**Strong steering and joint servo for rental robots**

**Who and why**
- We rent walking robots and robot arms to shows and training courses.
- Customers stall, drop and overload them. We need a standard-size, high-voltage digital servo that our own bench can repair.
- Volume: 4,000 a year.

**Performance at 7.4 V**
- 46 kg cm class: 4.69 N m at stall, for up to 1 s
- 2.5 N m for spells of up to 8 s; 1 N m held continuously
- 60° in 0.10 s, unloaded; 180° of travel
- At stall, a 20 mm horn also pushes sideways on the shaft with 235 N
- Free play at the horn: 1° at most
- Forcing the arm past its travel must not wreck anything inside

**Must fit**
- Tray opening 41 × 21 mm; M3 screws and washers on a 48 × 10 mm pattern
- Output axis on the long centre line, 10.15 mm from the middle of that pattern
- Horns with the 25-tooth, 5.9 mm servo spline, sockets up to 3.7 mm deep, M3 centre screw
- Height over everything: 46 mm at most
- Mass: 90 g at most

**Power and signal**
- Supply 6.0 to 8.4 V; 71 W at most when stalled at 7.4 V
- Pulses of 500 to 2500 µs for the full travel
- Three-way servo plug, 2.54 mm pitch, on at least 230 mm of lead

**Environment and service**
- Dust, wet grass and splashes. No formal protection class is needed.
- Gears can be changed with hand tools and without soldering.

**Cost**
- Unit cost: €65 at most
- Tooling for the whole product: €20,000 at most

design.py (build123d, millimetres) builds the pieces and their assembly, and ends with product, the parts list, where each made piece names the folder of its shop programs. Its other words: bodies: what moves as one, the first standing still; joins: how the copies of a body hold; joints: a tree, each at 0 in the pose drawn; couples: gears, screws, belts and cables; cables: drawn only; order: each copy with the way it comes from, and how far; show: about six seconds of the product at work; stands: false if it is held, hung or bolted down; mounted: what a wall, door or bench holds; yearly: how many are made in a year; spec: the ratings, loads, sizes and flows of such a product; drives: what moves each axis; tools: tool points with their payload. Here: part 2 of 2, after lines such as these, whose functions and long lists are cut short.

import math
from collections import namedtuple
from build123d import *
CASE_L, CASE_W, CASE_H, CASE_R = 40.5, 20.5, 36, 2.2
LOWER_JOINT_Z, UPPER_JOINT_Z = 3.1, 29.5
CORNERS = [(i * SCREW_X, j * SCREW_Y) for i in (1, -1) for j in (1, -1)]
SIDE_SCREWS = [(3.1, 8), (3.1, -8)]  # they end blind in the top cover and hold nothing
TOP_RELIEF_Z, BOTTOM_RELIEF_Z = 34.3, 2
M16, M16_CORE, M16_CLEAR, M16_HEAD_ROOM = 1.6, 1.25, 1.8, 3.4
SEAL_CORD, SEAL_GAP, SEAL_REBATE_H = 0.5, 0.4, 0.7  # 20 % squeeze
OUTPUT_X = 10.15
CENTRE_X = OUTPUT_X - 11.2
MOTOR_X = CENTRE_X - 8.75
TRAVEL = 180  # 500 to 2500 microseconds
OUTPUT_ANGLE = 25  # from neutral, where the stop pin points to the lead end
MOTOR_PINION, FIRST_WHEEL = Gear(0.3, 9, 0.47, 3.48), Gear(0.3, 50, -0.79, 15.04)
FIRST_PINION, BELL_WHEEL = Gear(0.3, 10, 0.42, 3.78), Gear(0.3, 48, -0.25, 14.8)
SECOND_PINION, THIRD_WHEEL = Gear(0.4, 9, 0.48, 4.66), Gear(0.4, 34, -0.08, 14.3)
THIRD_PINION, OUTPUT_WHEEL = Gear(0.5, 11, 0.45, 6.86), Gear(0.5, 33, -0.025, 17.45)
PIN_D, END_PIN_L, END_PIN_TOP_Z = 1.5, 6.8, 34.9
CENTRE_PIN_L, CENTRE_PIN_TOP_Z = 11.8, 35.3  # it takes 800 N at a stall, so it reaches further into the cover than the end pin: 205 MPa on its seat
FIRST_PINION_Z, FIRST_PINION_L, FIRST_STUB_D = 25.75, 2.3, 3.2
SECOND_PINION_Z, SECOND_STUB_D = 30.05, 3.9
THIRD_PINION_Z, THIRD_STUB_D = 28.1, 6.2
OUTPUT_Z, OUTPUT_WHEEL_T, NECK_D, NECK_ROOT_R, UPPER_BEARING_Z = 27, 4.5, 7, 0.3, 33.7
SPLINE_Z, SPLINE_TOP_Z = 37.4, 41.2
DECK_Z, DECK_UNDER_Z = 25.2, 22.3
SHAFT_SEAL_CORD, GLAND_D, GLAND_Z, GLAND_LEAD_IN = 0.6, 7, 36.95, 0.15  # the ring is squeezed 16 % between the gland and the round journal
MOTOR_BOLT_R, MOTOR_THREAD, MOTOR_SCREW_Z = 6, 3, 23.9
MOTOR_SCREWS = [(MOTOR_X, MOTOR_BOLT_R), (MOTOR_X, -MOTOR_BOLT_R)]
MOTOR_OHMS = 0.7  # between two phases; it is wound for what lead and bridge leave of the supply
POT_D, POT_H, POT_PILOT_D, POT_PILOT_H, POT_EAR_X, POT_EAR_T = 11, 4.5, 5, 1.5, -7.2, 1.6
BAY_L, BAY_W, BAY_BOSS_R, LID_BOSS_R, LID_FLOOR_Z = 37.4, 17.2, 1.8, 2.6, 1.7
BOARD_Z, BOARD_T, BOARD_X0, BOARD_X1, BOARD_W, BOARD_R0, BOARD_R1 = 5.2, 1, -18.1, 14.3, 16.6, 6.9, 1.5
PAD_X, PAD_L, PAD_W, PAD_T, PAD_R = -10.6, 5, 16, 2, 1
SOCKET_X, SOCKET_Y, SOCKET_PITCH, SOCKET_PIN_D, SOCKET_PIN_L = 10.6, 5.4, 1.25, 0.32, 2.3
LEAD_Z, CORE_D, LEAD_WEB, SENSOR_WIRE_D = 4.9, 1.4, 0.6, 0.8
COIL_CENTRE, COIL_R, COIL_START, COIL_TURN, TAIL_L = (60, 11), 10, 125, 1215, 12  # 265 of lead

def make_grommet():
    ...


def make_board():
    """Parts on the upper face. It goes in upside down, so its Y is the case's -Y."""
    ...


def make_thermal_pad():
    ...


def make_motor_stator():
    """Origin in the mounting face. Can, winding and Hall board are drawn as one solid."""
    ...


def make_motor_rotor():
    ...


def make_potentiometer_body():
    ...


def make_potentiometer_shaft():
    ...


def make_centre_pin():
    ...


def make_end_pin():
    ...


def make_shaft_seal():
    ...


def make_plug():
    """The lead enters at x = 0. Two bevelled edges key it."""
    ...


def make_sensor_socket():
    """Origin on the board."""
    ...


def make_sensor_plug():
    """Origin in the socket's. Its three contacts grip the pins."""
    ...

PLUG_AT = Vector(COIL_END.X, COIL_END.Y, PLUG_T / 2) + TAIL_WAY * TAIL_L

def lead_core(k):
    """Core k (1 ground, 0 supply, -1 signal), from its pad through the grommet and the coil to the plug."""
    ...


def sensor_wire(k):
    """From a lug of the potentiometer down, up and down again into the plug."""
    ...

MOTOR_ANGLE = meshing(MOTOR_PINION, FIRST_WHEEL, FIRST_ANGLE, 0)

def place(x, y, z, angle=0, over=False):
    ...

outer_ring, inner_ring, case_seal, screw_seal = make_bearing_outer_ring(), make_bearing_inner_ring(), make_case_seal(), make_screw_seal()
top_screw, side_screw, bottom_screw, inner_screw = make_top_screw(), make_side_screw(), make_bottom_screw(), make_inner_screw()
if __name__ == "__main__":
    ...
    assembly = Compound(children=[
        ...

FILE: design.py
        place(CENTRE_X, 0, CENTRE_PIN_TOP_Z - CENTRE_PIN_L) * make_centre_pin(),  # Centre pin-1
        place(MOTOR_X, 0, END_PIN_TOP_Z - END_PIN_L) * make_end_pin(),  # End pin-1
        place(MOTOR_X, 0, DECK_UNDER_Z) * make_motor_stator(),  # Motor stator-1
        place(MOTOR_X, 0, DECK_UNDER_Z, MOTOR_ANGLE) * make_motor_rotor(),  # Motor rotor-1
        place(OUTPUT_X, 0, DECK_UNDER_Z) * make_potentiometer_body(),  # Potentiometer body-1
        place(OUTPUT_X, 0, DECK_UNDER_Z, OUTPUT_ANGLE) * make_potentiometer_shaft(),  # Potentiometer shaft-1
        *[place(x, y, MOTOR_SCREW_Z) * inner_screw for x, y in MOTOR_SCREWS],  # Inner screw
        place(OUTPUT_X + POT_EAR_X, 0, DECK_UNDER_Z - POT_EAR_T, over=True) * inner_screw,  # Inner screw-3
        place(0, 0, BOARD_Z, over=True) * make_board(),  # Board-1
        place(SOCKET_X, SOCKET_Y, BOARD_Z) * make_sensor_socket(),  # Sensor socket-1
        place(SOCKET_X, SOCKET_Y, BOARD_Z) * make_sensor_plug(),  # Sensor plug-1
        place(PAD_X, 0, LID_FLOOR_Z) * make_thermal_pad(),  # Thermal pad-1
        place(CASE_L / 2, 0, LEAD_Z) * make_grommet(),  # Grommet-1
        *[place(0, 0, z) * case_seal for z in (UPPER_JOINT_Z - SEAL_REBATE_H + SEAL_CORD / 2, LOWER_JOINT_Z + SEAL_REBATE_H - SEAL_CORD / 2)],  # Case seal
        place(OUTPUT_X, 0, GLAND_Z - SHAFT_SEAL_CORD / 2) * make_shaft_seal(),  # Shaft seal-1
        *[place(x, y, z) * screw_seal for z in (TOP_RELIEF_Z - SEAL_GAP / 2, BOTTOM_RELIEF_Z + SEAL_GAP / 2) for x, y in CORNERS],  # Screw seal
        *[place(x, y, TOP_RELIEF_Z) * top_screw for x, y in CORNERS],  # Top screw
        *[place(x, y, TOP_RELIEF_Z) * side_screw for x, y in SIDE_SCREWS],  # Side screw
        *[place(x, y, BOTTOM_RELIEF_Z, over=True) * bottom_screw for x, y in CORNERS],  # Bottom screw
        place(*PLUG_AT, COIL_START - COIL_TURN - 90) * make_plug(),  # Plug-1
    ])


def copies(name, first, last):
    return [f"{name}-{k}" for k in range(first, last + 1)]


def hinge(name, x, z):
    return {"name": name, "type": "hinge", "on": "case", "moves": name, "at": [x, 0, z], "axis": [0, 0, 1]}


def stage(follows, drive, pinion, wheel, between):
    return {"follows": follows, "drive": drive, "ratio": -wheel.teeth / pinion.teeth, "between": between}


ABOVE, BELOW = {"from": [0, 0, 1], "travel": 20}, {"from": [0, 0, -1], "travel": 30}
CASE_ALLOY = {"material": "aluminium 6061-T6", "finish": "black anodised"}
GEAR_STEEL = {"material": "case-hardening steel 16MnCr5", "finish": "steel"}
MOTOR = f"brushless servo motor 17 x 16 with Hall sensors and D shaft, 7.4 V, {MOTOR_OHMS} ohm, 4680 rpm/V, 21.6 mN m and 10.6 A stalled"
POTENTIOMETER = "servo potentiometer 11 mm, 5k linear, 220 degrees"
BEARING = {"bought": "ball bearing MR106 6 x 10 x 2.5", "material": "bearing steel", "finish": "ground steel"}
HARD_PIN = {"material": "bearing steel", "finish": "ground steel"}
STALL_TORQUE = 4.69

product = {
    "name": "Brushless high-voltage digital servo, 46 kg cm",
    "yearly": 4000,
    "pieces": {
        "Middle case": {"folder": "middle_case", **CASE_ALLOY},
        "Top cover": {"folder": "top_cover", **CASE_ALLOY},
        "Bottom cover": {"folder": "bottom_cover", **CASE_ALLOY},
        "Output gear": {"folder": "output_gear", **GEAR_STEEL},
        "Third wheel": {"folder": "third_wheel", **GEAR_STEEL},
        "Third pinion": {"folder": "third_pinion", **GEAR_STEEL},
        "Bell wheel": {"folder": "bell_wheel", **GEAR_STEEL},
        "Second pinion": {"folder": "second_pinion", **GEAR_STEEL},
        "First wheel": {"folder": "first_wheel", "material": "alloy steel 42CrMo4", "finish": "steel"},
        "First pinion": {"folder": "first_pinion", **GEAR_STEEL},
        "Motor pinion": {"folder": "motor_pinion", **GEAR_STEEL},
        "Sensor coupling": {"folder": "sensor_coupling", "material": "acetal (POM)", "finish": "white plastic"},
        "Grommet": {"folder": "grommet", "material": "silicone", "finish": "black rubber"},
        "Board": {"folder": "board", "material": "FR4", "finish": "green plastic"},
        "Thermal pad": {"folder": "thermal_pad", "material": "silicone", "finish": "grey rubber"},
        "Motor stator": {"bought": MOTOR, "material": "steel", "finish": "nickel", "grams": 14.5, "threads": [
            {"male": False, "d": M16, "pitch": 0.35, "from": [0, y, 0], "to": [0, y, -MOTOR_THREAD]} for _, y in MOTOR_SCREWS]},
        "Motor rotor": {"bought": MOTOR, "material": "steel", "finish": "steel", "grams": 4.3},
        "Potentiometer body": {"bought": POTENTIOMETER, "material": "PBT", "finish": "black plastic", "grams": 0.8},
        "Potentiometer shaft": {"bought": POTENTIOMETER, "material": "brass", "finish": "nickel", "grams": 0.7},
        "Sensor socket": {"bought": "Molex PicoBlade 53047-0310 header, 3 ways at 1.25, 1 A", "material": "PA6", "finish": "white plastic", "grams": 0.08},
        "Sensor plug": {"bought": "Molex PicoBlade 51021-0300 plug, 3 ways at 1.25, 1 A, with crimped wires", "material": "PA6", "finish": "white plastic", "grams": 0.1},
        "Bearing outer ring": {**BEARING, "grams": 0.26},
        "Bearing inner ring": {**BEARING, "grams": 0.29},
        "Centre pin": {"bought": "needle roller DIN 5402 1.5 x 11.8, hardened and ground", **HARD_PIN, "grams": 0.16},
        "End pin": {"bought": "needle roller DIN 5402 1.5 x 6.8, hardened and ground", **HARD_PIN, "grams": 0.09},
        "Stop pin": {"bought": "dowel pin 2 m6 x 4, hardened and ground", **HARD_PIN, "grams": 0.1},
        "Top screw": {"bought": "ISO4762 M2x12", "finish": "blackened steel"},
        "Side screw": {"bought": "ISO4762 M2x3", "finish": "blackened steel"},
        "Bottom screw": {"bought": "ISO4762 M2x8", "finish": "blackened steel"},
        "Inner screw": {"bought": "ISO4762 M1.6x4", "finish": "blackened steel"},
        "Case seal": {"bought": "O-ring 34 x 0.5 NBR", "material": "rubber NBR", "finish": "black rubber", "grams": 0.03},
        "Shaft seal": {"bought": "ORING 6x0.6"},
        "Screw seal": {"bought": "ORING 2x0.5"},
        "Plug": {"bought": "JR servo plug, 3 ways at 2.54, gold contacts", "material": "PA6", "finish": "black plastic", "grams": 0.5},
    },
    "bodies": {
        "case": ["Middle case-1"],
        "output": ["Output gear-1", "Stop pin-1", "Sensor coupling-1", "Potentiometer shaft-1", "Bearing outer ring-1", "Bearing inner ring-2"],
        "gear 3": ["Third wheel-1", "Third pinion-1"],
        "gear 2": ["Bell wheel-1", "Second pinion-1"],
        "gear 1": ["First wheel-1", "First pinion-1"],
        "rotor": ["Motor rotor-1", "Motor pinion-1"],
    },
    "joins": [
        ["Third pinion-1", "Third wheel-1", "press"], ["Second pinion-1", "Bell wheel-1", "press"], ["First pinion-1", "First wheel-1", "press"],
        ["Stop pin-1", "Output gear-1", "press"], ["Sensor coupling-1", "Output gear-1", "press"],
        ["Potentiometer shaft-1", "Sensor coupling-1", "press"],
        ["Bearing outer ring-1", "Output gear-1", "press"],
        ["Centre pin-1", "Middle case-1", "press"], ["End pin-1", "Middle case-1", "press"],
        ["Motor pinion-1", "Motor rotor-1", "glue"],  # retaining compound for 180 C
        ["Board-1", "Motor stator-1", "solder"],  # on the motor's eight pins, which carry it
        ["Sensor socket-1", "Board-1", "solder"], ["Sensor plug-1", "Sensor socket-1", "press"],
        ["Thermal pad-1", "Bottom cover-1", "glue"],  # the pad's own tacky face
    ],
    "joints": [
        {**hinge("output", OUTPUT_X, UPPER_BEARING_Z), "range": [-TRAVEL / 2 - OUTPUT_ANGLE, TRAVEL / 2 - OUTPUT_ANGLE]},
        hinge("gear 3", CENTRE_X, THIRD_PINION_Z), hinge("gear 2", MOTOR_X, SECOND_PINION_Z),
        hinge("gear 1", CENTRE_X, FIRST_PINION_Z), hinge("rotor", MOTOR_X, DECK_UNDER_Z),
    ],
    "couples": [
        stage("gear 3", "output", THIRD_PINION, OUTPUT_WHEEL, ["Third pinion-1", "Output gear-1"]),
        stage("gear 2", "gear 3", SECOND_PINION, THIRD_WHEEL, ["Second pinion-1", "Third wheel-1"]),
        stage("gear 1", "gear 2", FIRST_PINION, BELL_WHEEL, ["First pinion-1", "Bell wheel-1"]),
        stage("rotor", "gear 1", MOTOR_PINION, FIRST_WHEEL, ["Motor pinion-1", "First wheel-1"]),
    ],
    # With 7.4 V at the plug the motor stalls at 19.5 mN m, and runs the idle train at 31000 rpm: 0.10 s for 60 degrees.
    # The train's efficiency of 0.80 needs a friction of 0.08 or less: teeth, pins and thrust faces take lithium grease with molybdenum disulphide.
    "drives": [{"joint": "output", "by": ["Motor stator-1", "Motor rotor-1"], "rated": 2.5, "peak": STALL_TORQUE, "speed": 600, "brake": False}],
    "tools": [{"on": "Output gear-1", "at": [OUTPUT_X, 0, SPLINE_TOP_Z], "payload_kg": 4.7}],
    # Supply: 6.0 to 8.4 V from the receiver, 1 A running and 9.6 A stalled, by the red and brown cores to J1; orange brings the pulse.
    # Lead and plug are the usual ones, good for 3 A, and bear the stall current for seconds only. Any fuse is in the user's supply.
    # Motor: three half bridges of 12 A, Q1 to Q6, with push-pull gate drivers U3 to U5, on that supply, through its pins in J3.
    # The shunt R1 and its amplifier U6 give the controller U1 the current, 0.2 V an ampere; the thermistor R9 by the phase pins gives it the motor's heat.
    # U1's program, which is not part of this design, must hold the current to 9.6 A, sum its square, and cut it back to 2.2 A
    # after 2 s of stall or 10 s at 5 A, or when R9 passes 80 C.
    # 5 V, 30 mA from U2: controller, amplifier, the motor's Hall sensors through its pins in J4, the potentiometer by three wires and a plug to J2.
    # There is no brake and no stop button: taking the supply away stops the drive.
    "cables": [
        *[{"d": CORE_D, "finish": f"{colour} plastic", "through": lead_core(k)} for k, colour in ((1, "#4a3328"), (0, "#d0281e"), (-1, "#f09a20"))],
        *[{"d": SENSOR_WIRE_D, "finish": f"{colour} plastic", "through": sensor_wire(k)} for k, colour in enumerate(("red", "yellow", "black"))],
    ],
    # Gears, pins and seals are greased, and every screw goes in with thread locker.
    "order": [
        {"put": ["Middle case-1"]},
        {"put": ["Centre pin-1", "End pin-1"], **ABOVE},
        {"group": "motor", "steps": [{"put": ["Motor stator-1", "Motor rotor-1"]}, {"put": ["Motor pinion-1"], **ABOVE}]},
        {"put": ["@motor"], **BELOW},
        {"put": copies("Inner screw", 1, 2), **ABOVE},
        {"put": ["Potentiometer body-1", "Potentiometer shaft-1"], **BELOW},  # with its wires and their plug soldered on
        {"put": ["Inner screw-3"], **BELOW},
        {"group": "gear 1", "steps": [{"put": ["First pinion-1"]}, {"put": ["First wheel-1"], **BELOW}]},
        {"put": ["@gear 1"], **ABOVE},
        {"group": "gear 2", "steps": [{"put": ["Bell wheel-1"]}, {"put": ["Second pinion-1"], **ABOVE}]},
        {"put": ["@gear 2"], **ABOVE},
        {"group": "output", "steps": [{"put": ["Output gear-1"]}, {"put": ["Stop pin-1"], **ABOVE}, {"put": ["Sensor coupling-1"], **BELOW},
                                      {"put": ["Bearing outer ring-1", "Bearing inner ring-1"], **BELOW}]},
        {"put": ["@output"], **ABOVE},  # onto the blade, with the potentiometer at the same angle from its middle and backed up from below
        {"group": "gear 3", "steps": [{"put": ["Third pinion-1"]}, {"put": ["Third wheel-1"], **ABOVE}]},
        {"put": ["@gear 3"], **ABOVE},
        {"put": ["Bearing outer ring-2", "Bearing inner ring-2"], **ABOVE},
        {"put": ["Shaft seal-1"], **ABOVE},
        {"group": "cover", "steps": [{"put": ["Top cover-1"]}, {"put": copies("Side screw", 1, 2), **ABOVE}, {"put": ["Case seal-1"], **BELOW}]},
        {"put": ["@cover"], **ABOVE},
        {"put": copies("Screw seal", 1, 4), **ABOVE},
        {"put": copies("Top screw", 1, 4), **ABOVE},
        # The potentiometer is plugged in while the board is held outside the case.
        {"group": "board", "steps": [{"put": ["Board-1"]}, {"put": ["Sensor socket-1"], **ABOVE}, {"put": ["Sensor plug-1"], **ABOVE}]},
        # The lead is first drawn through the grommet and soldered to the board, so these three go in as one
        {"put": ["Grommet-1"], **BELOW},
        {"put": ["@board"], **BELOW},
        {"put": ["Plug-1"], **ABOVE},
        {"group": "lid", "steps": [{"put": ["Bottom cover-1"]}, {"put": ["Thermal pad-1", "Case seal-2"], **ABOVE}]},
        {"put": ["@lid"], **BELOW},
        {"put": copies("Screw seal", 5, 8), **BELOW},
        {"put": copies("Bottom screw", 1, 4), **BELOW},
    ],
    "show": [{"move": {"output": angle - OUTPUT_ANGLE}, "seconds": seconds} for angle, seconds in ((90, 1), (-90, 2), (0, 1), (-45, 0.6), (OUTPUT_ANGLE, 1))],
    "stands": False, "mounted": ["Middle case-1"],  # it works only bolted down by its ears, which take the reaction torque
    # 71 W is the draw when stalled, for a few seconds only; running free it is 7 W
    "spec": {"grams": 71, "volts": 7.4, "watts": 71, "loads": [
        {"joint": "output", "newton_metres": STALL_TORQUE},
        {"on": "Output gear-1", "newtons": 235, "way": [0, 1, 0], "at": [OUTPUT_X, 0, SPLINE_TOP_Z]}]},  # the stall force on a horn of 20 mm
}
